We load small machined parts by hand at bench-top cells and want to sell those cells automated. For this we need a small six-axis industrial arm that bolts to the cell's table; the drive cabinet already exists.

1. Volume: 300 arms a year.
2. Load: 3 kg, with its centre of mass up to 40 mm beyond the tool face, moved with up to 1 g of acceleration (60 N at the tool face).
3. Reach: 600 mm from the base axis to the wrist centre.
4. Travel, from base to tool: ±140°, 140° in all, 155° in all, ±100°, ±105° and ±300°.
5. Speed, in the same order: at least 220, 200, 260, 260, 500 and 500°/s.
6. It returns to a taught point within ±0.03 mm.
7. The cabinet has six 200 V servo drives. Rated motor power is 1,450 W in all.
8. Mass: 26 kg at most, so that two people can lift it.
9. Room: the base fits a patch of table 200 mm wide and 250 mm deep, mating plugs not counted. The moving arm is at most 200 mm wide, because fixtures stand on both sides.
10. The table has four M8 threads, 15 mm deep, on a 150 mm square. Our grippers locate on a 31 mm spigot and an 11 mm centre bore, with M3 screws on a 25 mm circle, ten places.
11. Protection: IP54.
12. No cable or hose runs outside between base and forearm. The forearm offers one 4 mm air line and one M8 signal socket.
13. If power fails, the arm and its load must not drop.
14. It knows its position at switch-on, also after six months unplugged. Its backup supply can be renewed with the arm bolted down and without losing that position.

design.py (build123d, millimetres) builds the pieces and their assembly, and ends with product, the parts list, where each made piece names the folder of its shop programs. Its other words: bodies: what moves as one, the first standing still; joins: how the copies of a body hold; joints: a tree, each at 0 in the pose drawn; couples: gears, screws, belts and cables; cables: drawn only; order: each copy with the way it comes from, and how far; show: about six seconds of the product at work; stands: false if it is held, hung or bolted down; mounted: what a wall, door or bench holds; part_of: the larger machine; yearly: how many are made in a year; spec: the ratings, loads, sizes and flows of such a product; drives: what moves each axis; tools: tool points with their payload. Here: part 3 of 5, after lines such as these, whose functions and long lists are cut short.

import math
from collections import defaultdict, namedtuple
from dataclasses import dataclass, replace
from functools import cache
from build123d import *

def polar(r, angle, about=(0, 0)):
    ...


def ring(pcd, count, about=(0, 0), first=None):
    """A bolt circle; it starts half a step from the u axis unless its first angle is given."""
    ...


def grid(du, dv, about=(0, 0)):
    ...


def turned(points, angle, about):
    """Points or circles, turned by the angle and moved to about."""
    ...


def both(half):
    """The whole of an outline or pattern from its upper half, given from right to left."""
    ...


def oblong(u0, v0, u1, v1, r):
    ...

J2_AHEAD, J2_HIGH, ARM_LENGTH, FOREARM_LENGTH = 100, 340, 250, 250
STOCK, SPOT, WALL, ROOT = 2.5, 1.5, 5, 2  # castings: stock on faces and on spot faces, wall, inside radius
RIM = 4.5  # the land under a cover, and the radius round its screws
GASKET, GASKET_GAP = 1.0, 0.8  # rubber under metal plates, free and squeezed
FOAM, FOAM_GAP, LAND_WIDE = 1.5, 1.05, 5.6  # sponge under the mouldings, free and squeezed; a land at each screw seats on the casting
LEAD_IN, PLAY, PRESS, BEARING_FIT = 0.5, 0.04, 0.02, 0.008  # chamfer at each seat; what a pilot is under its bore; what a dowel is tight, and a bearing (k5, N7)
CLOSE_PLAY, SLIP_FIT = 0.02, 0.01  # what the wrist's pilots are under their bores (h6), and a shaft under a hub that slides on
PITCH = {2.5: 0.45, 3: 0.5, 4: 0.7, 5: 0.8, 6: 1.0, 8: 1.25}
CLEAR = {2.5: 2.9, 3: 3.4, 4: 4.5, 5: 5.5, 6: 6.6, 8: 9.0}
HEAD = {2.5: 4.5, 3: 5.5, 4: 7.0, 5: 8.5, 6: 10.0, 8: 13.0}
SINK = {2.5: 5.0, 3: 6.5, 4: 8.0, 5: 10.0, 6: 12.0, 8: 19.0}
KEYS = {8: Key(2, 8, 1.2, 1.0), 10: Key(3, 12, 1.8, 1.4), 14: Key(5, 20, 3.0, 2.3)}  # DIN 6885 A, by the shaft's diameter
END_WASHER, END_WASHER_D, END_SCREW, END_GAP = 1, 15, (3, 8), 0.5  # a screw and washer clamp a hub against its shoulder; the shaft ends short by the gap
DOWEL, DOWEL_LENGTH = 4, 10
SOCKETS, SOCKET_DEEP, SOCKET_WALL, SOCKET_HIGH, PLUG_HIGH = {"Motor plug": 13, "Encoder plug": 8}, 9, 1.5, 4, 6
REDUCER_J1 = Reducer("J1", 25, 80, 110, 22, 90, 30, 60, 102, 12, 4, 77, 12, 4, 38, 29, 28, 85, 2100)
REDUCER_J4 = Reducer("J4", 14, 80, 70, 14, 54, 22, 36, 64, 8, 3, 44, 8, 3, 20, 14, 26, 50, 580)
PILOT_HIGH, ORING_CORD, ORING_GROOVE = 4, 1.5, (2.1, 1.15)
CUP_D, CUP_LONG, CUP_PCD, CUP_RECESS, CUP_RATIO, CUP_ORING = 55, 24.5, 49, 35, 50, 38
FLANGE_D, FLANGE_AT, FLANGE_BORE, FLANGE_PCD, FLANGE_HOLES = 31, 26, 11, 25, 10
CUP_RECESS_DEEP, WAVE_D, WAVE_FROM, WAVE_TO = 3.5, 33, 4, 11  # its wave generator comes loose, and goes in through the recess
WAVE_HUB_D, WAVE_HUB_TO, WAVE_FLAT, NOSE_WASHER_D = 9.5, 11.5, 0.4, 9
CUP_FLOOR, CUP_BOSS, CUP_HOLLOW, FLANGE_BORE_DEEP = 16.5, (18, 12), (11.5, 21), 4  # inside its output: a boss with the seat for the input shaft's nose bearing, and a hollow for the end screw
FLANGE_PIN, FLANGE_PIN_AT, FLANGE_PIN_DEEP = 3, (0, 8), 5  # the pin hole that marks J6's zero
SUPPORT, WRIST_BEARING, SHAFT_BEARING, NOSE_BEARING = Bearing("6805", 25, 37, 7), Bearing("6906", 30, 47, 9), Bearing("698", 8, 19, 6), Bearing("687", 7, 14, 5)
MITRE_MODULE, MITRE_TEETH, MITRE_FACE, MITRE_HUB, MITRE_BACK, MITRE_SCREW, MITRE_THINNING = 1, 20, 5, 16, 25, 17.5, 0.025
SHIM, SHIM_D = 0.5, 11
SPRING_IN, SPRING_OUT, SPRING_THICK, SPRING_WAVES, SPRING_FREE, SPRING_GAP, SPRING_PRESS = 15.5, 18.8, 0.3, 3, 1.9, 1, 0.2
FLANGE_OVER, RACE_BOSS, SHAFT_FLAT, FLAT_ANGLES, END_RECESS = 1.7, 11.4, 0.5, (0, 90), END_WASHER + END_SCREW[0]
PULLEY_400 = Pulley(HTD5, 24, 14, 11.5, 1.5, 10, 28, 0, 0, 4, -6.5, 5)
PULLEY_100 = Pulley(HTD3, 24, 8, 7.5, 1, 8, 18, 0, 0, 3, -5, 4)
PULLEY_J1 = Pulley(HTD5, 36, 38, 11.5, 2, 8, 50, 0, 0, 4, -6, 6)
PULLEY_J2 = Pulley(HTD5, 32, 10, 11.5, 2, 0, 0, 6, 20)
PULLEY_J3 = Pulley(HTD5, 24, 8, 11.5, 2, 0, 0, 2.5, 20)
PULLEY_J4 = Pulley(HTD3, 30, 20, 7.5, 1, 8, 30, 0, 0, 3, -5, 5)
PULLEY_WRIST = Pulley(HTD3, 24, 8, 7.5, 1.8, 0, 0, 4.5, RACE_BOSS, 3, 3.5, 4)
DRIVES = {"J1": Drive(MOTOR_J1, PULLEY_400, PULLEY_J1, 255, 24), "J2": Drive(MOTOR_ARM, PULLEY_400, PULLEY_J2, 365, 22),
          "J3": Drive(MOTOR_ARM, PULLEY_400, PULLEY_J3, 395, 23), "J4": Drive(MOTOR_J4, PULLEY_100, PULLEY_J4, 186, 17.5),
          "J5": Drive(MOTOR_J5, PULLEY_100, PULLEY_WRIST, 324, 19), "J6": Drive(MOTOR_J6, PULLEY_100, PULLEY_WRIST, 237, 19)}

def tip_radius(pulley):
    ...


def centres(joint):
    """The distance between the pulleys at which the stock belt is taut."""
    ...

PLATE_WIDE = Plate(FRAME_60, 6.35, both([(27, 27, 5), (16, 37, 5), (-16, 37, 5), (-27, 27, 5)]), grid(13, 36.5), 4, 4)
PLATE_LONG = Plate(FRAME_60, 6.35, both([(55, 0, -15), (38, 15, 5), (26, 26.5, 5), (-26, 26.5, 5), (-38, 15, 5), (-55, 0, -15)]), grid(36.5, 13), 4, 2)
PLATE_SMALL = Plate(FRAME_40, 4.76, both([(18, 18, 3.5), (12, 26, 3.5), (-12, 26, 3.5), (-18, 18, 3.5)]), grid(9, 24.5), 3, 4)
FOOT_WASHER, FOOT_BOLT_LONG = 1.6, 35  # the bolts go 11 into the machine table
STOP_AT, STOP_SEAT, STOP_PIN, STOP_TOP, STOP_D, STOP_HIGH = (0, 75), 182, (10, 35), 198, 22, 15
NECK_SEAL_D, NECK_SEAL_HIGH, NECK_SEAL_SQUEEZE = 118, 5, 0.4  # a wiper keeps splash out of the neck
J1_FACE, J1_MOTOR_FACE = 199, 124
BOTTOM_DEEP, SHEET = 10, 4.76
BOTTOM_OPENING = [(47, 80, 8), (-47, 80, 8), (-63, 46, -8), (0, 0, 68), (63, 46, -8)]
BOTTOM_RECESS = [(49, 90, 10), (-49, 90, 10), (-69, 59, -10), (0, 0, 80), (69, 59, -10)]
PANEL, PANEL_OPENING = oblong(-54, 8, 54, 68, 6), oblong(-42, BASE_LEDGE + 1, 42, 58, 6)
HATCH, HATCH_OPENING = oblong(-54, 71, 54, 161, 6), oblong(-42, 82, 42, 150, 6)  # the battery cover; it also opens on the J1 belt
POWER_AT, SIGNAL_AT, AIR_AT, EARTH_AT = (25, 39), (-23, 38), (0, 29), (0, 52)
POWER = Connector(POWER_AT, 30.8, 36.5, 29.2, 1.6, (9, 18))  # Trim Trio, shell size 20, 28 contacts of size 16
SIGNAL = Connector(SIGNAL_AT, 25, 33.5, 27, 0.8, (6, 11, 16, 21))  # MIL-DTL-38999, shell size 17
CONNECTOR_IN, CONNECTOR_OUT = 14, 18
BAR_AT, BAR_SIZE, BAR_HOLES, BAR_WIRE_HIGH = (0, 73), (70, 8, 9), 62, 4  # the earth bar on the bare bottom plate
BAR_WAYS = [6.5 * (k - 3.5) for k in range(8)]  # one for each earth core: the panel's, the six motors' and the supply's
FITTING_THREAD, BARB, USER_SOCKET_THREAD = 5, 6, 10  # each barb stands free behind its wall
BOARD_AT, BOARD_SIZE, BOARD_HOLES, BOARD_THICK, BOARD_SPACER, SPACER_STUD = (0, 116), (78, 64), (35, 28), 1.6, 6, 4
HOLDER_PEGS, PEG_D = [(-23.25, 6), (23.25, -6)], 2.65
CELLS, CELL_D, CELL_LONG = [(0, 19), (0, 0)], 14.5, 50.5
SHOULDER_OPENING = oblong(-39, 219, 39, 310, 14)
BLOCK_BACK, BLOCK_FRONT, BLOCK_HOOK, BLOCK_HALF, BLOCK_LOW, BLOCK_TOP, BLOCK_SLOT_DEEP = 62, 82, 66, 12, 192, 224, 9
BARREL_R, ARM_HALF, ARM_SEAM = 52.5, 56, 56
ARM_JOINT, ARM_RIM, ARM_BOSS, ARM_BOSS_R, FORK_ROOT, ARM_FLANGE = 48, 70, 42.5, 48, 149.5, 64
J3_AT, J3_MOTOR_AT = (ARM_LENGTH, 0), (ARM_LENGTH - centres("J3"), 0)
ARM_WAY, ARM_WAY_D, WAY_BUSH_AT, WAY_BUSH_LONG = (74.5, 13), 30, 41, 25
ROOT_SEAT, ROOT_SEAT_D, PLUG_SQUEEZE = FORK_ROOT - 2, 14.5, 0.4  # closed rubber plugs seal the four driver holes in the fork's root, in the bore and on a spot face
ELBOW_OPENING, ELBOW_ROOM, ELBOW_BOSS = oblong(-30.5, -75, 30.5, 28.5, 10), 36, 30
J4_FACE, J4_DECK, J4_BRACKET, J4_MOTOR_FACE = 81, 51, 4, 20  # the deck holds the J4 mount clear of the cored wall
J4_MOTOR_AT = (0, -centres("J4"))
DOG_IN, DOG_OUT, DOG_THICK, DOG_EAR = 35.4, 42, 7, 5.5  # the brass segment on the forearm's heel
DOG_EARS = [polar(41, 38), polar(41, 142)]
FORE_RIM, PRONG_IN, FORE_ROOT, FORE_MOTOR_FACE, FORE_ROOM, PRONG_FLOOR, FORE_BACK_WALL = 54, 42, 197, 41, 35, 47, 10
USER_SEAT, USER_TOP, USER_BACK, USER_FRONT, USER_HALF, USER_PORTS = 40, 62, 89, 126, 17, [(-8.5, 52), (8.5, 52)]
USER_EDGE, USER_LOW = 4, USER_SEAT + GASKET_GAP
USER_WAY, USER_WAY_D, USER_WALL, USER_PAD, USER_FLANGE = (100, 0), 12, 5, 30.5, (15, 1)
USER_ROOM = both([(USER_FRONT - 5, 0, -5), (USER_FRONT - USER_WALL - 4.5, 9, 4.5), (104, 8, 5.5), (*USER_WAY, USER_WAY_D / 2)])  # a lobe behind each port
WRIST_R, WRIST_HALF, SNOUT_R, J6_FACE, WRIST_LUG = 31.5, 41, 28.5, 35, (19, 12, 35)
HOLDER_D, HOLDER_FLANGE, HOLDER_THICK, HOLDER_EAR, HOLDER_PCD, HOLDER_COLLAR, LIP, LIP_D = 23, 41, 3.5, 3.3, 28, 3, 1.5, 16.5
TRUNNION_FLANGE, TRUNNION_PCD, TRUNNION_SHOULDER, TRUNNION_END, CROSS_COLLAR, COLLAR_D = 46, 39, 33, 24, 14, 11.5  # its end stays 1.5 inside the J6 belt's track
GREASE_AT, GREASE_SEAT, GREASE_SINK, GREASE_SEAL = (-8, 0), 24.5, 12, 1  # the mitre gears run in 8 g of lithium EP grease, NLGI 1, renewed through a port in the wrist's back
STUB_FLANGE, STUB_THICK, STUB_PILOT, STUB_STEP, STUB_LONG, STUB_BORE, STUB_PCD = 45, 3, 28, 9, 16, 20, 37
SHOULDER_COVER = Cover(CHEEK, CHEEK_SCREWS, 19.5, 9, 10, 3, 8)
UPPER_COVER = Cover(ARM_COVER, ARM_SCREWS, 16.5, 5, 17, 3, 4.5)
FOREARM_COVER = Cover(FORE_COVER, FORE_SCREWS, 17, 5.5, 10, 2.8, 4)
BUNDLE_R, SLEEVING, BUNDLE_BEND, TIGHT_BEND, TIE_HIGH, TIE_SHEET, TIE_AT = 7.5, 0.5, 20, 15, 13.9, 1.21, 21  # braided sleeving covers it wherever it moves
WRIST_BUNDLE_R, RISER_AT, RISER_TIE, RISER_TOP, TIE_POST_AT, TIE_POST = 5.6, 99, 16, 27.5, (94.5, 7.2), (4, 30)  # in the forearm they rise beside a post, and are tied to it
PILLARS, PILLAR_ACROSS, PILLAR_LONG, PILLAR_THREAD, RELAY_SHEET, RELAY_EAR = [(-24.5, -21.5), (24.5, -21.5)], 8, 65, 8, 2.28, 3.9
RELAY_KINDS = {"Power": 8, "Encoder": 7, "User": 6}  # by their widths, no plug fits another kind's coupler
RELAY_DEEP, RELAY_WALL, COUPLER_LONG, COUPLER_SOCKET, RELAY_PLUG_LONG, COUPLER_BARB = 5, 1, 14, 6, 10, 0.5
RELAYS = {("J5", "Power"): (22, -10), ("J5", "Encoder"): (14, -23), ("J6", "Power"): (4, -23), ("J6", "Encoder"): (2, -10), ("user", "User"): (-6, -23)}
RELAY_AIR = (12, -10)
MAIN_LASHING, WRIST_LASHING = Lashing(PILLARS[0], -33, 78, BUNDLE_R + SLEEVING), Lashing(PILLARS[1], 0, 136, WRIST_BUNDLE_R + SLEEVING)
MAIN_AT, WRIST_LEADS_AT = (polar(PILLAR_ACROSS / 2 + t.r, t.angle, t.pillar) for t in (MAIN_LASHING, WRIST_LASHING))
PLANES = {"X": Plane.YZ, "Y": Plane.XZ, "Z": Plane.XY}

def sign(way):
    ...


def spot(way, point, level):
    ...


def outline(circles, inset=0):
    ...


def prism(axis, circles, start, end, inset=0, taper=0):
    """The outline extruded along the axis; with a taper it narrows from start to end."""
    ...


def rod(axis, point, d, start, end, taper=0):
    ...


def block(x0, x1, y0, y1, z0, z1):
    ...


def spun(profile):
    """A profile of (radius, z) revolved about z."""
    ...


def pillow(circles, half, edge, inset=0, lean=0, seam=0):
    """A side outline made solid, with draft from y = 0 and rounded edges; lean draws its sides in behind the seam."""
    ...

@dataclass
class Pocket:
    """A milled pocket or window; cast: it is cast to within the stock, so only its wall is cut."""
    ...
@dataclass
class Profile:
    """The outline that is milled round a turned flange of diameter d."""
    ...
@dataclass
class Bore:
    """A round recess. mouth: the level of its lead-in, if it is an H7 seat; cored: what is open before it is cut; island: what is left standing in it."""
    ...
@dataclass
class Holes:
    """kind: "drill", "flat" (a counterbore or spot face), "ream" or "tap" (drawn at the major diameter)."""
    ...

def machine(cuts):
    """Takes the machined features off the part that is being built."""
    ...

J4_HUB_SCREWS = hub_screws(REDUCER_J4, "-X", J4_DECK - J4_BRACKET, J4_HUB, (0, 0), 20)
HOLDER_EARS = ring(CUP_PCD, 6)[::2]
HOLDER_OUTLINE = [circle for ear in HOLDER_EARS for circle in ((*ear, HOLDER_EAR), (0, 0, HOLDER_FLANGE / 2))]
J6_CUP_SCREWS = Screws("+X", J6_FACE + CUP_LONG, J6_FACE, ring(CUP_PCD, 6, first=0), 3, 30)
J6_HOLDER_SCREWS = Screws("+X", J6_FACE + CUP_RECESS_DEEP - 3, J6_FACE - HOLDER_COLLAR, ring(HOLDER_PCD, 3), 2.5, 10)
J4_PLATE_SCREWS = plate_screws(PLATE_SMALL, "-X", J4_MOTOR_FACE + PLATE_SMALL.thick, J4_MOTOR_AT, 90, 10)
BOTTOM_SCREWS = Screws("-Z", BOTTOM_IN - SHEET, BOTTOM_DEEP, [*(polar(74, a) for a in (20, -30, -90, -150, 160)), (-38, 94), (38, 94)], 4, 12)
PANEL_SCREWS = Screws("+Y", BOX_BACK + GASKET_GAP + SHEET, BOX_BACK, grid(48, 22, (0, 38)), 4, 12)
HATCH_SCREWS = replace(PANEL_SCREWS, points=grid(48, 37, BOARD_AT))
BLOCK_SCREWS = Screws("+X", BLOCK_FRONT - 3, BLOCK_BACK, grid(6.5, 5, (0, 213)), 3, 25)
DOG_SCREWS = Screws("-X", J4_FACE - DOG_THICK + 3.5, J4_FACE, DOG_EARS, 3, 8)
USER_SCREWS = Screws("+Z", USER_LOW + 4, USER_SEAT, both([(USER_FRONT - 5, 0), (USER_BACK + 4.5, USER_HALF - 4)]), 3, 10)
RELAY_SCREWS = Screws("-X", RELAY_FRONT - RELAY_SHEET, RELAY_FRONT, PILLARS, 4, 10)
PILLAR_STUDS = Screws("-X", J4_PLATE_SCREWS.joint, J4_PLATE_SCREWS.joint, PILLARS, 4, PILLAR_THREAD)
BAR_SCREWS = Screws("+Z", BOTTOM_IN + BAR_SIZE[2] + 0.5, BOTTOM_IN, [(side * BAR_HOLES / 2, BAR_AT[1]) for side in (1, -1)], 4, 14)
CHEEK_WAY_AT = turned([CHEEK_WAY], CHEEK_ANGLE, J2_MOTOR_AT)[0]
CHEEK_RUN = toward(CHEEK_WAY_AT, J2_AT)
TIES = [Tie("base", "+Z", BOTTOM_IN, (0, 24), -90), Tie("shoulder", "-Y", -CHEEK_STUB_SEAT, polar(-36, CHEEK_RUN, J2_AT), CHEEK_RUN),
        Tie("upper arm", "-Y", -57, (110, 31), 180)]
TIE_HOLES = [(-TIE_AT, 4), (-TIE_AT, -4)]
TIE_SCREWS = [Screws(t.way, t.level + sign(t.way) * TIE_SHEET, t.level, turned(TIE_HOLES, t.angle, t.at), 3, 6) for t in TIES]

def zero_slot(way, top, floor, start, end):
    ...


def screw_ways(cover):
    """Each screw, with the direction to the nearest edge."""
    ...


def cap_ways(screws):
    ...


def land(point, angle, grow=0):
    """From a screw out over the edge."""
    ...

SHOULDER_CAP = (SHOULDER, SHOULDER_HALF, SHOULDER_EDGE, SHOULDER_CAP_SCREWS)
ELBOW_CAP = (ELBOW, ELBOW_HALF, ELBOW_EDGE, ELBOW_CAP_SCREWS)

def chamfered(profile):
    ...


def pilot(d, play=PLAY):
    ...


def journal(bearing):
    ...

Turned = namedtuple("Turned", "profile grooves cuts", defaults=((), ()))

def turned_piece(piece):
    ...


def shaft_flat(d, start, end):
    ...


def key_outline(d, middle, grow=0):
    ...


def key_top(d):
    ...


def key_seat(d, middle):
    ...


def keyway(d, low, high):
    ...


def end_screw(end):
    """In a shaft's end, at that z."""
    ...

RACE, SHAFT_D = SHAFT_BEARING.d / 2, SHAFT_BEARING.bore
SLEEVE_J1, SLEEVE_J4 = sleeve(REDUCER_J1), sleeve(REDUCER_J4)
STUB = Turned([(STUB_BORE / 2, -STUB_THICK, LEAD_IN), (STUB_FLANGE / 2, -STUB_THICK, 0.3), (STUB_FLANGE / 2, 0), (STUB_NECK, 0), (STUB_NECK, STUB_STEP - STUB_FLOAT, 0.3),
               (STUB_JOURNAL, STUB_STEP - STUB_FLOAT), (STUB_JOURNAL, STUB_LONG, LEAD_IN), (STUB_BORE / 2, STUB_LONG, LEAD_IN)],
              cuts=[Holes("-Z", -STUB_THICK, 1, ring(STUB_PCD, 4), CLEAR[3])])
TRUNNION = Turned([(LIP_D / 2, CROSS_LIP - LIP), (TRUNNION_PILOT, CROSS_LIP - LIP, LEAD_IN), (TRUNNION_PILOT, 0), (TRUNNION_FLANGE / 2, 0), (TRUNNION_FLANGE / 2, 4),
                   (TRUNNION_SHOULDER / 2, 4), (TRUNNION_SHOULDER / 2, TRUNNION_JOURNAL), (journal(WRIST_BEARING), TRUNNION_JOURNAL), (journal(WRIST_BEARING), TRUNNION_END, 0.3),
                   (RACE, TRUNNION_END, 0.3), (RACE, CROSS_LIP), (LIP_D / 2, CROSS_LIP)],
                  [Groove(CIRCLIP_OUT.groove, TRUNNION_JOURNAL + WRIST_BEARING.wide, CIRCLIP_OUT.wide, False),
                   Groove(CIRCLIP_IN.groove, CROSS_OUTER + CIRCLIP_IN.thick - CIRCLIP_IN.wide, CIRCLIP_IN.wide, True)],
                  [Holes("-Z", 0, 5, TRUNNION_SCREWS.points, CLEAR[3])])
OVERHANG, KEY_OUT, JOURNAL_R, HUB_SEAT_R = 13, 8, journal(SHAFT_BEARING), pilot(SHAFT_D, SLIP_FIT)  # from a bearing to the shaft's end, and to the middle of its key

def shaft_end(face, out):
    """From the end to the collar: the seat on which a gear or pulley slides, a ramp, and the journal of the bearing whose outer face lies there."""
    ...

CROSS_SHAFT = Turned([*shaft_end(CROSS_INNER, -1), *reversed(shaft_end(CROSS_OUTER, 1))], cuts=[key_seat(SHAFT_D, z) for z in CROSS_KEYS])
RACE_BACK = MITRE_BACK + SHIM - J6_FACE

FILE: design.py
HOLDER_LIP, WAVE_KEY, WAVE_NOSE = RACE_BACK - SPRING_GAP, RACE_BACK - KEY_OUT, CUP_FLOOR - END_GAP
WAVE_THREAD = end_screw(WAVE_NOSE).tapped()
WAVE_SHAFT = Turned([*shaft_end(RACE_BACK, -1), (COLLAR_D / 2, WAVE_FROM), (HUB_SEAT_R, WAVE_FROM), (HUB_SEAT_R, WAVE_TO),
                     (journal(NOSE_BEARING), WAVE_TO), (journal(NOSE_BEARING), WAVE_NOSE, LEAD_IN), (0, WAVE_NOSE)],
                    cuts=[key_seat(SHAFT_D, WAVE_KEY), shaft_flat(SHAFT_D, WAVE_FROM + 0.5, WAVE_TO + 4), WAVE_THREAD])
HOLDER_PILOT = pilot(CUP_RECESS, CLOSE_PLAY)


def holder(outside, cuts):
    return Turned([(LIP_D / 2, HOLDER_LIP - LIP), (HOLDER_D / 2, HOLDER_LIP - LIP, LEAD_IN), *outside, (HOLDER_PILOT, CUP_RECESS_DEEP, LEAD_IN),
                   (RACE, CUP_RECESS_DEEP, LEAD_IN), (RACE, HOLDER_LIP), (LIP_D / 2, HOLDER_LIP)], cuts=cuts)


# The J5 holder's pilot centres it in the reducer; the J6 holder's also centres the reducer on the wrist, and is screwed into the floor of its seat.
HOLDER_SEAT, HOLDER_BLANK = PRONG_IN - PRONG_FLOOR, math.ceil(CUP_PCD + 2 * HOLDER_EAR)
HOLDER_BACK, HOLDER_HOLES = HOLDER_SEAT - HOLDER_THICK, replace(J6_HOLDER_SCREWS, way="+Z", head=J6_HOLDER_SCREWS.head - J6_FACE, joint=-HOLDER_COLLAR)
HOLDER_J5 = holder([(HOLDER_D / 2, HOLDER_BACK), (HOLDER_BLANK / 2, HOLDER_BACK), (HOLDER_BLANK / 2, HOLDER_SEAT), (HOLDER_PILOT, HOLDER_SEAT)],
                   [Profile("-Z", HOLDER_BACK, HOLDER_SEAT + 0.5, HOLDER_OUTLINE, HOLDER_BLANK), Holes("-Z", HOLDER_BACK, HOLDER_SEAT + 1, HOLDER_EARS, CLEAR[3])])
HOLDER_J6 = holder([(HOLDER_D / 2, -HOLDER_COLLAR), (HOLDER_PILOT, -HOLDER_COLLAR, 0.3)], [HOLDER_HOLES.sunk(CUP_RECESS_DEEP), HOLDER_HOLES.clear()])


def pulley_blank(p):
    tip, rim, low, top = tip_radius(p), tip_radius(p) + FLANGE_OVER, -p.flange - p.hub, p.face + p.boss
    mouth = [(p.bore / 2, low, 0.3)] if p.screw else [(p.bore / 2, low + END_RECESS, 0.3), (END_WASHER_D / 2 + 0.5, low + END_RECESS), (END_WASHER_D / 2 + 0.5, low, 0.3)]
    hub = [(p.hub_d / 2, low, LEAD_IN), (p.hub_d / 2, -p.flange), (rim, -p.flange)] if p.hub else [(rim, low)]
    boss = [(p.boss_d / 2, p.face), (p.boss_d / 2, top)] if p.boss else []
    return Turned([*mouth, *hub, (rim, 0), (tip, 0), (tip, p.face), *boss, (p.bore / 2, top, 0.3)])


def set_screw_angles(p):
    return () if not p.screw else (0,) if p.bore in KEYS else FLAT_ANGLES


def clamped_length(p):
    """The shaft in a pulley that has an end screw."""
    return p.flange + p.face + p.boss - END_RECESS - END_GAP


def tooth_space(p):
    """A round bottom, and flanks that open toward the tips."""
    r = p.belting.groove / 2
    root = tip_radius(p) - p.belting.groove_deep + r
    return [(root, 0, r), (root + 1.2 * r, 0, 1.25 * r)]


def pulley(p):
    blank, groove = spun(chamfered(pulley_blank(p).profile)), prism("Z", tooth_space(p), 0, p.face)
    with BuildPart() as part:
        add(blank)
        with PolarLocations(0, p.teeth):
            add(groove, mode=Mode.SUBTRACT)
        if p.bore in KEYS:
            add(keyway(p.bore, -p.flange - p.hub, p.face + p.boss), mode=Mode.SUBTRACT)
        for angle in set_screw_angles(p):
            add(Rot(0, 0, angle) * rod("X", (0, p.screw_at), p.screw, 0, 40), mode=Mode.SUBTRACT)
    return part.part


@cache
def make_j1_sleeve():
    return turned_piece(SLEEVE_J1)


@cache
def make_j4_sleeve():
    return turned_piece(SLEEVE_J4)


@cache
def make_stub():
    return turned_piece(STUB)


@cache
def make_trunnion():
    return turned_piece(TRUNNION)


@cache
def make_cross_shaft():
    return turned_piece(CROSS_SHAFT)


@cache
def make_wave_shaft():
    return turned_piece(WAVE_SHAFT)


@cache
def make_j5_holder():
    return turned_piece(HOLDER_J5)


@cache
def make_j6_holder():
    return turned_piece(HOLDER_J6)


@cache
def make_large_motor_pulley():
    return pulley(PULLEY_400)


@cache
def make_small_motor_pulley():
    return pulley(PULLEY_100)


@cache
def make_j1_pulley():
    return pulley(PULLEY_J1)


@cache
def make_j2_pulley():
    return pulley(PULLEY_J2)


@cache
def make_j3_pulley():
    return pulley(PULLEY_J3)


@cache
def make_j4_pulley():
    return pulley(PULLEY_J4)


@cache
def make_wrist_pulley():
    return pulley(PULLEY_WRIST)


# ======== Milled pieces: an outline between two levels, and what is cut into it ========
Milled = namedtuple("Milled", "axis outline low high cuts edge", defaults=(0,))
ZERO_BLOCK = Milled("X", oblong(-BLOCK_HALF, BLOCK_LOW, BLOCK_HALF, BLOCK_TOP, 2.5), BLOCK_BACK, BLOCK_FRONT, [
    Pocket("-X", BLOCK_BACK, BLOCK_HOOK, oblong(-22, BLOCK_LOW - 9, 22, J1_FACE, 5)),
    BLOCK_SCREWS.sunk(BLOCK_FRONT), BLOCK_SCREWS.clear(),
    zero_slot("+X", BLOCK_FRONT, BLOCK_FRONT - BLOCK_SLOT_DEEP, (0, BLOCK_LOW - 2), (0, BLOCK_LOW + 14.5))])
DOG = Milled("X", [(*DOG_EARS[0], DOG_EAR), (0, 0, DOG_OUT), (*DOG_EARS[1], DOG_EAR), (0, 0, -DOG_IN)], J4_FACE - DOG_THICK, J4_FACE,
             [DOG_SCREWS.sunk(J4_FACE - DOG_THICK), DOG_SCREWS.clear()])
POST_TOP, POST_LOW, POST_IN, POST_OUT = -16, J4_MOTOR_AT[1] - 13, 20, 29

J4_MOUNT = Milled("X", [(0, 0, REDUCER_J4.hub_d / 2 - 0.5), *oblong(-POST_OUT, POST_LOW, POST_OUT, POST_TOP, 3)[1:], (POST_OUT - 3, POST_TOP - 3, 3)], J4_PLATE_SCREWS.joint, J4_DECK, [
    Pocket("-X", J4_PLATE_SCREWS.joint, J4_HUB_SCREWS.head, oblong(-38, POST_TOP, 38, 35, 8)),
    Pocket("-X", J4_PLATE_SCREWS.joint, J4_HUB_SCREWS.head, oblong(-POST_IN, POST_LOW - 9, POST_IN, POST_TOP + 9, 8)),
    Bore("-X", J4_HUB_SCREWS.head, J4_DECK + 0.5, (0, 0), REDUCER_J4.pilot - 1),
    replace(J4_HUB_SCREWS, joint=J4_DECK).clear(), J4_PLATE_SCREWS.tapped(), PILLAR_STUDS.tapped()])
USER_BOX = Milled("Z", oblong(USER_BACK, -USER_HALF, USER_FRONT, USER_HALF, USER_EDGE + 1), USER_LOW, USER_TOP, [
    Pocket("-Z", USER_LOW, USER_TOP - 3, USER_ROOM), replace(USER_SCREWS, joint=USER_LOW).clear(flip=True),
    replace(USER_SCREWS, points=USER_SCREWS.points[:1]).sunk(USER_TOP),
    *(Pocket("+Z", USER_TOP, USER_SCREWS.head, [(*p, 3.4), (p[0] - 6, p[1] * 1.6, 6)]) for p in USER_SCREWS.points[1:]),
    *(Holes("+X", USER_FRONT, USER_FRONT - USER_SOCKET_THREAD - 2, [p], m, "tap") for p, m in zip(USER_PORTS, (8, 5)))], USER_EDGE)


def milled_piece(piece):
    with BuildPart() as part:
        add(prism(piece.axis, piece.outline, piece.low, piece.high))
        if piece.edge:
            fillet(part.edges().group_by(Axis.Z)[-1], piece.edge)
        machine(piece.cuts)
    return part.part


@cache
def make_zero_block():
    return milled_piece(ZERO_BLOCK)


@cache
def make_j4_dog():
    return milled_piece(DOG)


@cache
def make_j4_mount():
    return milled_piece(J4_MOUNT)


@cache
def make_user_box():
    return milled_piece(USER_BOX)


# ======== Pieces cut from sheet ========
def motor_plate_cuts(plate):
    return [Bore("+Z", plate.thick, -0.5, (0, 0), plate.frame.pilot, mouth=plate.thick, cored=plate.frame.pilot - 1),
            Holes("+Z", plate.thick, -2.2 * PITCH[plate.frame.screw], [(x, -y) for x, y in plate.frame.holes], plate.frame.screw, "tap")]


def motor_plate(plate):
    """Drawn with the motor's face on top, at z = thick."""
    with BuildPart() as part:
        with BuildSketch():
            add(outline(plate.outline))
            with Locations(*plate.slots):
                SlotCenterToCenter(plate.travel, CLEAR[plate.screw], mode=Mode.SUBTRACT)
        extrude(amount=plate.thick)
        machine(motor_plate_cuts(plate))
    return part.part


@cache
def make_wide_motor_plate():
    return motor_plate(PLATE_WIDE)


@cache
def make_long_motor_plate():
    return motor_plate(PLATE_LONG)


@cache
def make_small_motor_plate():
    return motor_plate(PLATE_SMALL)


def sheet(face, thick, holes=(), cuts=()):
    with BuildPart() as part:
        with BuildSketch():
            add(face)
            for points, d in holes:
                with Locations(*points):
                    Circle(d / 2, mode=Mode.SUBTRACT)
        extrude(amount=thick)
        if cuts:
            machine(cuts)
    return part.part


def sheet_taps(points, m, thick=SHEET):
    return Holes("+Z", thick, -2.2 * PITCH[m], points, m, "tap")


CONNECTOR_SCREWS = [p for c in (POWER, SIGNAL) for p in grid(c.holes / 2, c.holes / 2, c.at)]
BOARD_SCREWS = grid(*BOARD_HOLES, BOARD_AT)
PANEL_TAPS = [sheet_taps(CONNECTOR_SCREWS, 3), sheet_taps([EARTH_AT], 4), sheet_taps([AIR_AT], 5)]
HATCH_TAPS = [sheet_taps(BOARD_SCREWS, 3)]
BOTTOM_TAPS = [sheet_taps(TIE_SCREWS[0].points, 3), sheet_taps(BAR_SCREWS.points, 4)]
RELAY_TAPS = [sheet_taps([RELAY_AIR], 5, RELAY_SHEET)]
RELAY_OUTLINE = [(25, -6, 3.5), (-3, -6, 3.5), (*MAIN_AT, -MAIN_LASHING.r - 0.05), (*PILLARS[0], RELAY_EAR), (-11, -27, 4), (19, -27, 4), (*PILLARS[1], 4)]


@cache
def make_connector_panel():
    return sheet(outline(PANEL), SHEET, [(PANEL_SCREWS.points, CLEAR[4]), *(([c.at], c.d + 0.5) for c in (POWER, SIGNAL))], PANEL_TAPS)


@cache
def make_battery_cover():
    return sheet(outline(HATCH), SHEET, [(HATCH_SCREWS.points, CLEAR[4])], HATCH_TAPS)


@cache
def make_battery_gasket():
    return sheet(outline(HATCH) - outline(HATCH_OPENING), GASKET, [(HATCH_SCREWS.points, CLEAR[4])])


@cache
def make_bottom_plate():
    return sheet(outline(BOTTOM_RECESS, 0.5), SHEET, [(BOTTOM_SCREWS.points, CLEAR[4])], BOTTOM_TAPS)


@cache
def make_panel_gasket():
    return sheet(outline(PANEL) - outline(PANEL_OPENING), GASKET, [(PANEL_SCREWS.points, CLEAR[4])])


@cache
def make_bottom_gasket():
    return sheet(outline(BOTTOM_RECESS, 0.5) - outline(BOTTOM_OPENING), GASKET, [(BOTTOM_SCREWS.points, CLEAR[4])])


@cache
def make_user_gasket():
    return sheet(outline(USER_BOX.outline) - outline(USER_ROOM), GASKET, [(USER_SCREWS.points, CLEAR[3])])


def cover_gasket(cover):
    """The band passes inside each land, so the screws stand outside the seal."""
    with BuildSketch() as opening:
        add(outline(cover.outline, RIM + 1))
        with Locations(*cover.screws):
            Circle(RIM + 1, mode=Mode.SUBTRACT)
    with BuildSketch() as band:
        add(outline(cover.outline, 0.4))
        add(opening.sketch, mode=Mode.SUBTRACT)
        add([outline(land(p, a, 0.2)) for p, a in screw_ways(cover)], mode=Mode.SUBTRACT)
    return sheet(band.sketch, FOAM)


def cap_gasket(circles, half, edge, screws, opening):
    seam = PLANES["X"].offset(screws.joint)
    face = seam.to_local_coords(section(pillow(circles, half, edge - 0.4, 0.4), seam).face())
    return sheet(face - [outline(opening, 1), *(outline(land(p, a, 0.2)) for p, a in cap_ways(screws))], FOAM)


@cache
def make_shoulder_gasket():
    return cover_gasket(SHOULDER_COVER)


@cache
def make_upper_arm_gasket():
    return cover_gasket(UPPER_COVER)


@cache
def make_forearm_gasket():
    return cover_gasket(FOREARM_COVER)


@cache
def make_shoulder_cap_gasket():
    return cap_gasket(*SHOULDER_CAP, SHOULDER_OPENING)


@cache
def make_elbow_cap_gasket():
    return cap_gasket(*ELBOW_CAP, ELBOW_OPENING)


TIE_HEEL, TIE_BEND, TIE_SLOPE, TIE_RISE = -TIE_AT - 5, -TIE_AT + 7.5, 40, TIE_HIGH - BUNDLE_R - SLEEVING - TIE_SHEET
TIE_PLAN = both([(7, 6.5), (4, 6.5), (4, 4), (-3, 4), (-3, 8), (TIE_HEEL, 8)])


@cache
def make_harness_bracket():
    knee = TIE_BEND + TIE_RISE / math.tan(math.radians(TIE_SLOPE))
    with BuildPart() as part:
        with BuildSketch(Plane.XZ):
            with BuildLine():
                FilletPolyline(*((x, z + TIE_SHEET / 2) for x, z in ((TIE_HEEL - 2, 0), (TIE_BEND, 0), (knee, TIE_RISE), (10, TIE_RISE))), radius=1.5 * TIE_SHEET)
            trace(line_width=TIE_SHEET)
        extrude(amount=10, both=True)
        with BuildSketch(Plane.XY.offset(-1)):
            Polygon(*TIE_PLAN, align=None)
            with Locations(*TIE_HOLES):
                Circle(CLEAR[3] / 2, mode=Mode.SUBTRACT)
        extrude(amount=TIE_HIGH, mode=Mode.INTERSECT)
    return part.part


@cache
def make_relay_plate():
    with BuildSketch() as face:
        add(outline(RELAY_OUTLINE))
        for (_, kind), at in RELAYS.items():
            with Locations(at):
                Rectangle(RELAY_DEEP + 2 * RELAY_WALL + 0.2, RELAY_KINDS[kind] + 2 * RELAY_WALL + 0.2, mode=Mode.SUBTRACT)
    return sheet(face.sketch, RELAY_SHEET, [(PILLARS, CLEAR[4])], RELAY_TAPS)


@cache
def make_battery_board():
    w, h = BOARD_SIZE
    return sheet(outline(oblong(-w / 2, -h / 2, w / 2, h / 2, 2)), BOARD_THICK, [(grid(*BOARD_HOLES), 3.2), *((turned(HOLDER_PEGS, 0, cell), PEG_D) for cell in CELLS)])


# ======== Bought parts, to their outside sizes ========
def tube(inner, outer, z0, z1):
    return spun([(inner / 2, z0), (outer / 2, z0), (outer / 2, z1), (inner / 2, z1)])


def hexagon(across, z0, z1):
    return prism("Z", [(*p, 0) for p in ring(across / math.cos(math.radians(30)), 6)], z0, z1)


def joined(*solids, less=()):
    with BuildPart() as part:
        add(list(solids))
        if less:
            add(list(less), mode=Mode.SUBTRACT)
    return part.part


HEX_KEY = {2.5: 2, 3: 2.5, 4: 3, 5: 4, 6: 5, 8: 6}


@cache
def make_screw(m, long):
    r, head = m / 2, HEAD[m] / 2
    return joined(spun(chamfered([(0, -long), (r, -long, 0.12 * m), (r, 0), (head, 0), (head, m, 0.1 * m), (0, m)])), less=[hexagon(HEX_KEY[m], 0.45 * m, m)])


@cache
def make_set_screw(m, long):
    return joined(spun(chamfered([(0, -long), (m / 2, -long, 0.12 * m), (m / 2, 0), (0, 0)])), less=[hexagon(m / 2, -0.55 * m, 0)])


@cache
def make_washer():
    return tube(8.4, 16, 0, FOOT_WASHER)


@cache
def make_end_washer(d):
    return tube(3.2, d, 0, END_WASHER)


@cache
def make_sealing_washer():
    return tube(5.3, 10, 0, GREASE_SEAL)


@cache
def make_shim():
    return tube(SHAFT_D + 0.05, SHIM_D, 0, SHIM)


@cache
def make_wave_spring():
    """One turn of flat wire with a gap, drawn a little into the two faces that it presses."""
    middle, wide, swing, steps = (SPRING_IN + SPRING_OUT) / 4, (SPRING_OUT - SPRING_IN) / 2, (SPRING_GAP - SPRING_THICK) / 2 + SPRING_PRESS, 12 * SPRING_WAVES
    with BuildPart() as part:
        for angle in (360 * k / steps for k in range(steps)):
            height = SPRING_GAP / 2 + swing * math.cos(math.radians(SPRING_WAVES * angle))
            with BuildSketch(Plane((*polar(middle, angle), height), x_dir=(*polar(1, angle), 0), z_dir=(*polar(1, angle - 90), 0))):
                Rectangle(wide, SPRING_THICK)
        loft(ruled=True)
    return part.part


@cache
def make_dowel(d=DOWEL, long=DOWEL_LENGTH):
    return spun(chamfered([(0, 0), (d / 2, 0, 0.1 * d), (d / 2, long, 0.1 * d), (0, long)]))


@cache
def make_key(d):
    """As it lies in a shaft on z: tight in the shaft (P9)."""
    return prism("X", key_outline(d, 0, PRESS / 4), d / 2 - KEYS[d].in_shaft, key_top(d))


@cache
def make_o_ring(bore):
    with BuildPart() as part:
        Torus((bore + ORING_CORD) / 2, ORING_CORD / 2)
    return part.part


def raceway(b, play=0):
    """The inner ring's outside, with the groove in which the balls run."""
    r, middle = (b.bore + 0.32 * (b.d - b.bore)) / 2 + play, b.wide / 2
    return [(r, middle + 1.2 - play), (r - 0.6, middle + 0.6 - play), (r - 0.6, middle - 0.6 + play), (r, middle - 1.2 + play)]


@cache
def make_inner_ring(b):
    groove = raceway(b)
    return spun([(b.bore / 2, 0), (b.bore / 2, b.wide), (groove[0][0], b.wide), *groove, (groove[0][0], 0)])


@cache
def make_outer_ring(b):
    """With its balls, cage and seals in one"""
    balls, land = raceway(b, 0.04), b.d / 2 - 0.15 * (b.d - b.bore)
    return spun([(balls[0][0], 0.3), (land, 0.3), (land, 0), (b.d / 2, 0), (b.d / 2, b.wide), (land, b.wide), (land, b.wide - 0.3), (balls[0][0], b.wide - 0.3), *balls])


@cache
def make_circlip(c):
    """Widest at its back, with a lug and an eye on each side of its gap."""
    away = math.copysign(1, c.seat - c.groove)
    edges = [rod("Z", (0, 0), c.groove, 0, c.thick), rod("Z", (-away * c.back / 4, 0), c.groove + away * 1.5 * c.back, 0, c.thick)][::int(away)]
    eyes = [polar((c.groove + away * c.lug) / 2, side * math.degrees((c.lug + 2) / (c.groove + away * c.lug))) for side in (1, -1)]
    band = joined(edges[1], less=[edges[0], prism("Z", [(0, 0, 0), *((2 * x, 2 * y, 0) for x, y in reversed(eyes))], 0, c.thick)])
    return joined(band, *(rod("Z", p, c.lug - 0.1, 0, c.thick) for p in eyes), less=[rod("Z", p, c.eye, 0, c.thick) for p in eyes])


def neck(r):
    """The input shaft where it passes the covers; a solid one has a shoulder for its pulley."""
    return r.shaft + (0 if r.bore else 4)


def input_key_at(r):
    return r.length + r.reach - clamped_length(DRIVES[r.name].driven) / 2


def o_ring_groove(bore):
    return tube(bore, bore + 2 * ORING_GROOVE[0], 0, ORING_GROOVE[1])


@cache
def make_reducer_ring(r):
    """The flexspline with the crossed roller bearing's outer ring and the back cover."""
    shaft, wave, hub = neck(r) / 2 + 0.05, r.pilot / 2, r.hub_d / 2 + 0.05
    body = spun(chamfered([(shaft, -PILOT_HIGH), (pilot(r.pilot), -PILOT_HIGH, LEAD_IN), (pilot(r.pilot), 0), (r.d / 2, 0, 0.3), (r.d / 2, r.ring, 0.3), (hub, r.ring),
                           (hub, 4), (wave + 0.6, 4), (wave + 0.6, r.ring + 1.5), (wave, r.ring + 1.5), (wave, 4), (shaft, 4)]))
    return joined(body, less=[o_ring_groove(r.oring), *(rod("Z", p, CLEAR[r.ring_m], 0, r.ring) for p in ring(r.ring_pcd, r.ring_count))])


HUB_THREAD, CUP_THREAD, FLAT_LONG = 10, 8, 22


@cache
def make_reducer_hub(r):
    """The circular spline with the bearing's inner ring and the front cover."""
    shaft, teeth, top = neck(r) / 2 + 0.05, r.pilot / 2 + 0.65, r.length + PILOT_HIGH
    body = spun(chamfered([(teeth, 4.05), (r.hub_d / 2, 4.05), (r.hub_d / 2, r.length, 0.3), (pilot(r.pilot), r.length), (pilot(r.pilot), top, LEAD_IN),
                           (shaft, top), (shaft, r.length - 3), (teeth, r.length - 3)]))
    return joined(body, less=[rod("Z", p, r.hub_m, r.length - HUB_THREAD, r.length) for p in ring(r.hub_pcd, r.hub_count)])


@cache
def make_reducer_input(r):
    """The wave generator on its shaft."""
    shaft, stem, cam, end = (r.shaft - 0.01) / 2, (neck(r) - 0.01) / 2, r.pilot / 2 - 0.05, r.length + r.reach
    if r.bore:
        shoulder, cuts = [], [Rot(0, 0, a) * block(r.shaft / 2 - SHAFT_FLAT, r.shaft, -9, 9, end - FLAT_LONG, end) for a in FLAT_ANGLES]
    else:
        shoulder = [(radius, end - clamped_length(DRIVES[r.name].driven)) for radius in (stem, shaft)]
        cuts = [*key_seat(r.shaft, input_key_at(r)).solids(), *end_screw(end).tapped().solids()]
    body = spun(chamfered([(r.bore / 2, -3.5), (stem, -3.5), (stem, r.ring - 6), (cam, r.ring - 6), (cam, r.ring + 1), (stem, r.ring + 1), *shoulder, (shaft, end, LEAD_IN), (r.bore / 2, end)]))
    return joined(body, less=cuts)


@cache
def make_cup_housing():
    inner = CUP_RECESS / 2
    body = spun(chamfered([(inner, 0, 0.3), (CUP_D / 2, 0, 0.3), (CUP_D / 2, 12), (CUP_D / 2 - 0.3, 12.3), (CUP_D / 2, 12.6), (CUP_D / 2, CUP_LONG, 0.5), (inner + 2, CUP_LONG),
                           (inner + 2, CUP_LONG - 0.8), (inner, CUP_LONG - 0.8)]))
    return joined(body, less=[o_ring_groove(CUP_ORING), *(rod("Z", p, CLEAR[3], 0, CUP_LONG) for p in J6_CUP_SCREWS.points), *(rod("Z", p, 3, 0, CUP_THREAD) for p in ring(CUP_PCD, 6))])


@cache
def make_cup_output():
    inner, outer, face, recess_floor = WAVE_D / 2 + 0.05, CUP_RECESS / 2 - 0.05, pilot(FLANGE_D, CLOSE_PLAY), FLANGE_AT - FLANGE_BORE_DEEP
    (boss, mouth), (hollow, end), race = (CUP_BOSS[0] / 2, CUP_BOSS[1]), (CUP_HOLLOW[0] / 2, CUP_HOLLOW[1]), NOSE_BEARING.d / 2
    body = spun(chamfered([(inner, WAVE_FROM - 0.2), (outer, WAVE_FROM - 0.2), (outer, CUP_LONG - 1), (face, CUP_LONG - 1), (face, FLANGE_AT, 0.3), (FLANGE_BORE / 2, FLANGE_AT, 0.5),
                           (FLANGE_BORE / 2, recess_floor), (0, recess_floor), (0, end), (hollow, end), (hollow, CUP_FLOOR), (race, CUP_FLOOR), (race, mouth, LEAD_IN),
                           (boss, mouth), (boss, CUP_FLOOR), (inner, CUP_FLOOR)]))
    return joined(body, less=[rod("Z", FLANGE_PIN_AT, FLANGE_PIN, FLANGE_AT - FLANGE_PIN_DEEP, FLANGE_AT),
                              *(rod("Z", p, 3, FLANGE_AT - CUP_THREAD, FLANGE_AT) for p in ring(FLANGE_PCD, FLANGE_HOLES))])


@cache
def make_cup_wave():
    return joined(tube(SHAFT_D, WAVE_D, WAVE_FROM, WAVE_TO), tube(SHAFT_D, WAVE_HUB_D, WAVE_TO, WAVE_HUB_TO),
                  block(SHAFT_D / 2 - WAVE_FLAT + 0.02, SHAFT_D / 2 + 1, -3, 3, WAVE_FROM + 0.6, WAVE_TO))


def motor_section(frame):
    """The square of the motor, with room at its corners for the screws' heads."""
    pcd = 2 * math.hypot(*frame.holes[0])
    with BuildSketch() as sketch:
        Rectangle(frame.side - 2, frame.side - 2)
        Circle(pcd / 2, mode=Mode.INTERSECT)
        with Locations(*ring(pcd, 4)):
            Circle(HEAD[frame.screw] / 2 + 0.6, mode=Mode.SUBTRACT)
    return sketch.sketch


def motor_back(m):
    return -m.stator - m.braked * m.frame.brake


@cache
def make_stator(m):
    f = m.frame
    with BuildPart() as part:
        with BuildSketch():
            Rectangle(f.side, f.side)
            Circle(f.corner, mode=Mode.INTERSECT)
            with Locations(*f.holes):
                Circle(CLEAR[f.screw] / 2, mode=Mode.SUBTRACT)
        extrude(amount=-f.flange)
        extrude(motor_section(f), amount=-m.stator)
        add(rod("Z", (0, 0), 2 * pilot(f.pilot), 0, f.pilot_high))
        add([rod("Z", (0, 0), f.shaft + 0.08, -m.stator, f.pilot_high), rod("Z", (0, 0), f.side / 2 + 1, -m.stator + 7, -10)], mode=Mode.SUBTRACT)
    return part.part


@cache
def make_rotor(m):
    f, back = m.frame, motor_back(m)
    brake_disc = [rod("Z", (0, 0), f.side * 0.6, back + 8, back + 11)] * m.braked
    return joined(rod("Z", (0, 0), f.shaft - 0.01, back - 9, f.shaft_long), rod("Z", (0, 0), f.side / 2, -m.stator + 8, -11), rod("Z", (0, 0), f.shaft + 9, back - 10, back - 9), *brake_disc,
                  less=key_seat(f.shaft, f.key_at).solids())


@cache
def make_brake(m):
    f, back = m.frame, motor_back(m)
    with BuildPart() as part:
        extrude(Pos(0, 0, back) * motor_section(f), amount=f.brake)
        add([rod("Z", (0, 0), f.shaft + 1, back, -m.stator), rod("Z", (0, 0), f.side * 0.6 + 2, back + 7.8, back + 11.2)], mode=Mode.SUBTRACT)
    return part.part


@cache
def make_encoder(m):
    """The encoder in its cap, with the two keyed sockets: power and brake, and encoder."""
    f, back, half = m.frame, motor_back(m), SOCKET_DEEP / 2
    flat, sockets = f.sockets[0][1] - half, list(zip(f.sockets, SOCKETS.values()))
    cap = rod("Z", (0, 0), f.encoder_d, back, back - f.encoder) & block(-40, 40, -40, flat + 0.2, back - f.encoder, back)
    return joined(cap, *(block(x - wide / 2, x + wide / 2, y - half, y + half, back - SOCKET_HIGH, back) for (x, y), wide in sockets),
                  less=[rod("Z", (0, 0), f.shaft + 10, back - 12, back), *(Pos(*at, back - SOCKET_HIGH) * plug_nose(wide) for at, wide in sockets)])


def plug_nose(wide, tight=0):
    u, v = (size / 2 - SOCKET_WALL + tight for size in (wide, SOCKET_DEEP))
    return prism("Z", [(u, v - 1.5, 0), (u - 1.5, v, 0), (-u, v, 0), (-u, -v, 0), (u, -v, 0)], 0, 3)


@cache
def make_plug(wide):
    u, v = (size / 2 - 0.5 for size in (wide, SOCKET_DEEP))
    return joined(prism("Z", oblong(-u, -v, u, v, 1), -PLUG_HIGH, 0), plug_nose(wide, PRESS))


@cache
def make_belt(joint):
    """From the driven pulley at the origin to the motor's on x; its teeth are left off"""
    drive = DRIVES[joint]
    wheels, b = [(0, 0, tip_radius(drive.driven)), (centres(joint), 0, tip_radius(drive.driver))], drive.driver.belting
    return joined(prism("Z", wheels, -b.wide / 2, b.wide / 2, -b.back), less=[prism("Z", wheels, -b.wide / 2, b.wide / 2)])


@cache
def make_mitre_gear():
    """Straight teeth on a 45 degree cone with its apex at the origin."""
    m, r = MITRE_MODULE, MITRE_MODULE * MITRE_TEETH / 2
    cone, up = r * math.sqrt(2), math.sqrt(0.5)
    toe = 1 - MITRE_FACE / cone

    def on_back_cone(height, share=1.0):
        return (r + height * up) * share, (r - height * up) * share

    def half_gap(height):
        """Half the width of a tooth space, from the involute of the equivalent spur gear."""
        base = cone * math.cos(math.radians(20))
        involute = [math.tan(a) - a for a in (math.acos(base / max(cone + height, base)), math.radians(20))]
        return (cone + height) * ((math.pi * m / 4 + MITRE_THINNING) / cone + involute[0] - involute[1])

    heights = (-1.25 * m, -0.7 * m, 0, 0.5 * m, 1.15 * m)
    flank = [(h, half_gap(h)) for h in heights]
    ends = [Face(Wire.make_polygon([(on_back_cone(h, s)[0], w * s, on_back_cone(h, s)[1]) for h, w in both(flank)])) for s in (toe - 0.04, 1.04)]
    root, web = on_back_cone(-1.6 * m), on_back_cone(-1.6 * m, toe)
    blank = spun([(SHAFT_D / 2, web[1]), web, on_back_cone(m, toe), on_back_cone(m), root, (MITRE_HUB / 2, root[1]), (MITRE_HUB / 2, MITRE_BACK - 2.5),
                  (RACE_BOSS / 2, MITRE_BACK - 2.5), (RACE_BOSS / 2, MITRE_BACK), (SHAFT_D / 2, MITRE_BACK)])
    with BuildPart() as space:
        loft(ends, ruled=True)
    with BuildPart() as part:
        add(blank)
        with PolarLocations(0, MITRE_TEETH):
            add(space.part, mode=Mode.SUBTRACT)
        add([keyway(SHAFT_D, 0, MITRE_BACK), rod("X", (0, MITRE_SCREW), 3, 0, MITRE_HUB)], mode=Mode.SUBTRACT)
    return part.part


@cache
def make_connector(c):
    half, holes = c.flange / 2, c.holes / 2
    places = [(0, 0), *(p for k, count in enumerate(c.rings, 1) for p in ring((c.d - 7.5) * k / len(c.rings), count))]
    pins = [rod("Z", p, c.pin, 2, CONNECTOR_OUT - 5) for p in places]
    shell = joined(prism("Z", oblong(-half, -half, half, half, 3), 0, 2), rod("Z", (0, 0), c.d, -SHEET - CONNECTOR_IN, CONNECTOR_OUT),
                   less=[rod("Z", (0, 0), c.d - 3, 4, CONNECTOR_OUT), *(rod("Z", p, CLEAR[3], 0, 2) for p in grid(holes, holes))])
    return joined(shell, *pins, block(-1, 1, c.d / 2 - 2.6, c.d / 2 - 1, 3, CONNECTOR_OUT))


@cache
def make_earth_bar():
    """Each way has a hole across the bar, and a clamping screw above it."""
    long, wide, high = BAR_SIZE
    heads = [joined(rod("Z", (x, 0), 5.5, high, high + 2), less=[block(x - 0.4, x + 0.4, -3, 3, high + 1, high + 2)]) for x in BAR_WAYS]
    return joined(block(-long / 2, long / 2, -wide / 2, wide / 2, 0, high), *heads,
                  less=[*(rod("Y", (x, BAR_WIRE_HIGH), 3.5, -wide, wide) for x in BAR_WAYS), *(rod("Z", (side * BAR_HOLES / 2, 0), CLEAR[4], 0, high) for side in (1, -1))])


@cache
def make_pillar():
    return joined(hexagon(PILLAR_ACROSS, 0, PILLAR_LONG), rod("Z", (0, 0), 4, -PILLAR_THREAD, 0), less=[rod("Z", (0, 0), 4, PILLAR_LONG - PILLAR_THREAD - 2, PILLAR_LONG)])


def relay_nose(kind, long, tight=0):
    u, v = RELAY_DEEP / 2 + tight, RELAY_KINDS[kind] / 2 + tight
    return prism("Z", [(u, v - 1.2, 0), (u - 1.2, v, 0), (-u, v, 0), (-u, -v, 0), (u, -v, 0)], 0, long)


@cache
def make_coupler(kind):
    """A socket at each end. It is pushed into the plate up to its collar, and two barbed tongues spring out behind; the rear plug then locks them."""
    u, v, half, face = RELAY_DEEP / 2 + RELAY_WALL, RELAY_KINDS[kind] / 2 + RELAY_WALL, COUPLER_LONG / 2, RELAY_SHEET / 2
    barbs = prism("X", [(v + 0.1 + COUPLER_BARB, -face, 0), (-v - 0.1 - COUPLER_BARB, -face, 0), (-v, -face - 3, 0), (v, -face - 3, 0)], -1.5, 1.5)
    slits = [cut for s in (1, -1) for cut in (block(1.5 * s, 2 * s, -v - 1, v + 1, 1 - half, -face), block(-2, 2, s * (v - RELAY_WALL), s * (v + 1), -face, 0.4 - face))]
    return joined(block(-u, u, -v, v, -half, half), block(-u, u, -v - 1, v + 1, face, face + 1), barbs,
                  less=[*slits, *(Pos(0, 0, z) * relay_nose(kind, COUPLER_SOCKET) for z in (-half, half - COUPLER_SOCKET))])


@cache
def make_relay_plug(kind):
    return relay_nose(kind, RELAY_PLUG_LONG, PRESS)


@cache
def make_air_fitting():
    tip = -FITTING_THREAD - BARB
    return joined(hexagon(8, 0, 4), rod("Z", (0, 0), 8, 4, 11), rod("Z", (0, 0), 9, 11, 12.5), rod("Z", (0, 0), 5, -FITTING_THREAD, 0), rod("Z", (0, 0), 3, tip, -FITTING_THREAD),
                  less=[rod("Z", (0, 0), 2, tip, 5), rod("Z", (0, 0), 4, 5, 12.5)])


@cache
def make_user_socket():
    return joined(hexagon(11, 0, 3), rod("Z", (0, 0), 8, -USER_SOCKET_THREAD, 0), rod("Z", (0, 0), 8.5, 3, 9), less=[rod("Z", (0, 0), 6, 4, 9)])


@cache
def make_lamp():
    lens = spun([(0, 0), (5.5, 0), (5.5, 1), (4, 2.4), (0, 3)])
    return joined(lens, rod("Z", (0, 0), 8, -12, 0))


@cache
def make_stop_buffer():
    """Its bore is 3% under the pin."""
    return tube(0.97 * STOP_PIN[0], STOP_D, 0, STOP_HIGH)


@cache
def make_neck_seal():
    """Drawn free: its lip and its back are each squeezed."""
    lip, case = REDUCER_J1.d / 2 - NECK_SEAL_SQUEEZE, NECK_SEAL_D / 2 + NECK_SEAL_SQUEEZE
    return spun([(lip + 2, 0), (case, 0), (case, NECK_SEAL_HIGH), (lip, NECK_SEAL_HIGH), (lip, NECK_SEAL_HIGH - 1), (lip + 2, NECK_SEAL_HIGH / 2)])


@cache
def make_way_bush():
    inner, outer = ARM_WAY_D / 2 - 2, ARM_WAY_D / 2 + PRESS
    return spun(chamfered([(inner, 0, 0.8), (outer, 0, LEAD_IN), (outer, WAY_BUSH_LONG, LEAD_IN), (inner, WAY_BUSH_LONG, 0.8)]))


@cache
def make_hole_plug():
    """Drawn free: a closed cup whose wall is squeezed in the bore."""
    r, head, end = SINK[6] / 2 + PLUG_SQUEEZE, ROOT_SEAT_D / 2 - 0.25, FORK_ROOT - WALL - ROOT_SEAT
    return spun(chamfered([(0, 1.5), (head, 1.5, LEAD_IN), (head, 0), (r, 0), (r, end), (r - 1, end - 1.5), (r - 2.5, end - 1.5), (r - 2.5, -1), (0, -1)]))


@cache
def make_stub_bush():
    inner, outer, grip = STUB_BORE / 2 - 1.1, STUB_BORE / 2 - 0.05, STUB_THICK + STUB_LONG + 0.2
    shell = spun([(inner, grip + 2), (inner, -0.2), (inner + 0.8, -1), (outer + 3, -1), (outer + 3, 0), (outer, 0), (outer, grip), (outer + 0.75, grip), (outer - 0.3, grip + 2)])
    return joined(shell, less=[Rot(0, 0, a) * block(-15, 15, -1, 1, grip - 13, grip + 2) for a in (0, 60, 120)])


@cache
def make_user_bush():
    return joined(tube(USER_WAY_D - 2, USER_WAY_D + 2 * PRESS, -10, 0), tube(USER_WAY_D - 2, USER_FLANGE[0], -USER_FLANGE[1], 0))


@cache
def make_board_spacer():
    return joined(hexagon(5.5, 0, BOARD_SPACER), rod("Z", (0, 0), 3, -SPACER_STUD, 0), less=[rod("Z", (0, 0), 3, 1, BOARD_SPACER)])


@cache
def make_cell_holder():
    return joined(block(-CELL_LONG / 2 - 3, CELL_LONG / 2 + 3, -8.3, 8.3, 0, 12), less=[rod("X", (0, 8.5), CELL_D, -CELL_LONG / 2, CELL_LONG / 2),
                                                                                       block(-CELL_LONG / 2, CELL_LONG / 2, -CELL_D / 2 + 0.4, CELL_D / 2 - 0.4, 8.5, 12)])


@cache
def make_cell():
    return joined(rod("X", (0, 8.5), CELL_D, -CELL_LONG / 2 + 1.2, CELL_LONG / 2), rod("X", (0, 8.5), 5, -CELL_LONG / 2, 0))

@cache
def make_board_socket():
    return joined(block(-3.7, 3.7, -2.9, 2.9, 0, 7), less=[block(-2.9, 2.9, -2, 2, 2, 7)])


@cache
def make_board_plug():
    return joined(block(-2.9 - PRESS, 2.9 + PRESS, -2 - PRESS, 2 + PRESS, 2, 7), block(-3.6, 3.6, -2, 2, 7, 9))


@cache
def make_lock_washer():
    return tube(4.3, 8, 0, 0.5)


@cache
def make_earth_lug():
    return joined(prism("Z", [(0, 0, 4), (8, 0, 2)], 0, 0.8), rod("X", (0, 1.8), 3.6, 6, 12), less=[rod("Z", (0, 0), 4.3, 0, 0.8)])


def cable_tie(r, high, *round_what):
    """Round a bundle that runs along x at that height, and round what holds it."""
    loop = [(0, high, r), *round_what]
    return joined(prism("X", loop, -1.25, 1.25, -1), block(-2.2, 2.2, -r - 0.3, -r - 4, high - 2, high + 2), less=[prism("X", loop, -1.25, 1.25)])


@cache
def make_cable_tie():
    return cable_tie(BUNDLE_R + SLEEVING, TIE_HIGH, *((y, TIE_RISE + 0.05, 0.05) for y in (-4, 4)))


@cache
def make_pillar_tie(lashing):
    corners = ring(PILLAR_ACROSS / math.cos(math.radians(30)) - 0.1, 6, (0, -lashing.r - PILLAR_ACROSS / 2), 180)[:4]
    return cable_tie(lashing.r, 0, *((*p, 0.05) for p in corners))


@cache
def make_forearm_tie():
    return cable_tie(WRIST_BUNDLE_R, 0, (TIE_POST_AT[1], RISER_AT - TIE_POST_AT[0], TIE_POST[0] / 2))


# ======== The harness's way, and its sleeves ========
# The bundle's middle in each link, as corners; a fourth number is a bend radius of its own. It goes up through J1, round the J2 motor, through the
# J2 stub and past the J3 motor; from its tie there it lies loose in an S under the cover, and passes the J3 stub to its tie in the elbow.
OVER_BOTTOM, UNDER_SHOULDER_COVER, UNDER_ARM_COVER = (t.level + sign(t.way) * TIE_HIGH for t in TIES)
BARREL_ASIDE, ARM_TIE_AT, J3_LEADS_OUT = 4.5, TIES[2].at, 140
BASE_RUN = [(0, 56, OVER_BOTTOM), (0, 0, OVER_BOTTOM), (0, 0, 150)]
SHOULDER_RUN = [(0, 0, 225), (CHEEK_WAY_AT[0], -8, 227), *((CHEEK_WAY_AT[0], y, CHEEK_WAY_AT[1]) for y in (-36, UNDER_SHOULDER_COVER)), (J2_AHEAD, UNDER_SHOULDER_COVER, J2_HIGH, TIGHT_BEND)]
ARM_RUN = [(0, BARREL_ASIDE, 0), (ARM_WAY[0], BARREL_ASIDE, 0), (ARM_WAY[0], -38, ARM_WAY[1]),
           *((x, UNDER_ARM_COVER, *more) for x, *more in (ARM_WAY, (97, ARM_TIE_AT[1]), (148, ARM_TIE_AT[1]), (197, -22), (244, -31, TIGHT_BEND), (*J3_AT, TIGHT_BEND)))]
ELBOW_RUN = [(0, -14, 0, TIGHT_BEND), (-24, *MAIN_AT, TIGHT_BEND), (RELAY_SCREWS.head - 2, *MAIN_AT)]
# The forearm's harness, from the J4 axis: back through the J4 sleeve, and once round the elbow's room, where J4 twists it, to its tie.
LOOP_RUN = [(-34, 0, 0, TIGHT_BEND), (-34, 14, 34, TIGHT_BEND), (18, 17, 34, TIGHT_BEND), (18, *WRIST_LEADS_AT, TIGHT_BEND), (WRIST_LASHING.x - 5, *WRIST_LEADS_AT)]


def rounding(before, here, after, r):
    """The start, middle and end of the arc that rounds a corner, each with its direction; and half its angle."""
    come, go = (here - before).normalized(), (after - here).normalized()
    half = math.acos(min(come.dot(go), 1)) / 2
    middle = here + (go - come).normalized() * r * (1 / math.cos(half) - 1) if half > 0.02 else here
    return (here - come * r * math.tan(half), come), (middle, (come + go).normalized()), (here + go * r * math.tan(half), go), half


def bend_of(corner):
    return corner[3] if len(corner) > 3 else BUNDLE_BEND


def sleeving(bore_r, run):
    """It wraps itself round the laced bundle; the overlap along it is left off"""
    points = [Vector(*corner[:3]) for corner in run]
    with BuildPart() as part:
        with BuildLine() as path:
            last = points[0]
            for corner, *three in zip(run[1:], points, points[1:], points[2:]):
                (start, _), (middle, _), (end, _), _ = rounding(*three, bend_of(corner))
                Line(last, start)
                ThreePointArc(start, middle, end)
                last = end
            Line(last, points[-1])
        with BuildSketch(Plane(points[0], z_dir=points[1] - points[0])):
            Circle(bore_r + SLEEVING)
            Circle(bore_r, mode=Mode.SUBTRACT)
        sweep(path=path.line)
    return part.part


@cache
def make_base_sleeving():
    return sleeving(BUNDLE_R, [(0, 36, OVER_BOTTOM), *BASE_RUN[1:]])


@cache
def make_shoulder_sleeving():
    return sleeving(BUNDLE_R, [(0, 0, 190), *SHOULDER_RUN[:-1], tuple(spot("Y", polar(3, CHEEK_RUN, TIES[1].at), UNDER_SHOULDER_COVER))])


@cache
def make_arm_sleeving():
    """Its overlap gapes behind the tie, where the J3 motor's leads come out."""
    gape = block(ARM_TIE_AT[0] + 10, J3_LEADS_OUT + 7, UNDER_ARM_COVER - 10, UNDER_ARM_COVER + 10, ARM_TIE_AT[1] - 12, ARM_TIE_AT[1] - 1)
    return joined(sleeving(BUNDLE_R, [(0, -ARM_HALF, 0), *ARM_RUN, (ARM_LENGTH, -39, 0)]), less=[gape])


@cache
def make_elbow_sleeving():
    return sleeving(BUNDLE_R, [(0, -38, 0), *ELBOW_RUN])


@cache
def make_loop_sleeving():
    return sleeving(WRIST_BUNDLE_R, [(28, 0, 0), *LOOP_RUN])
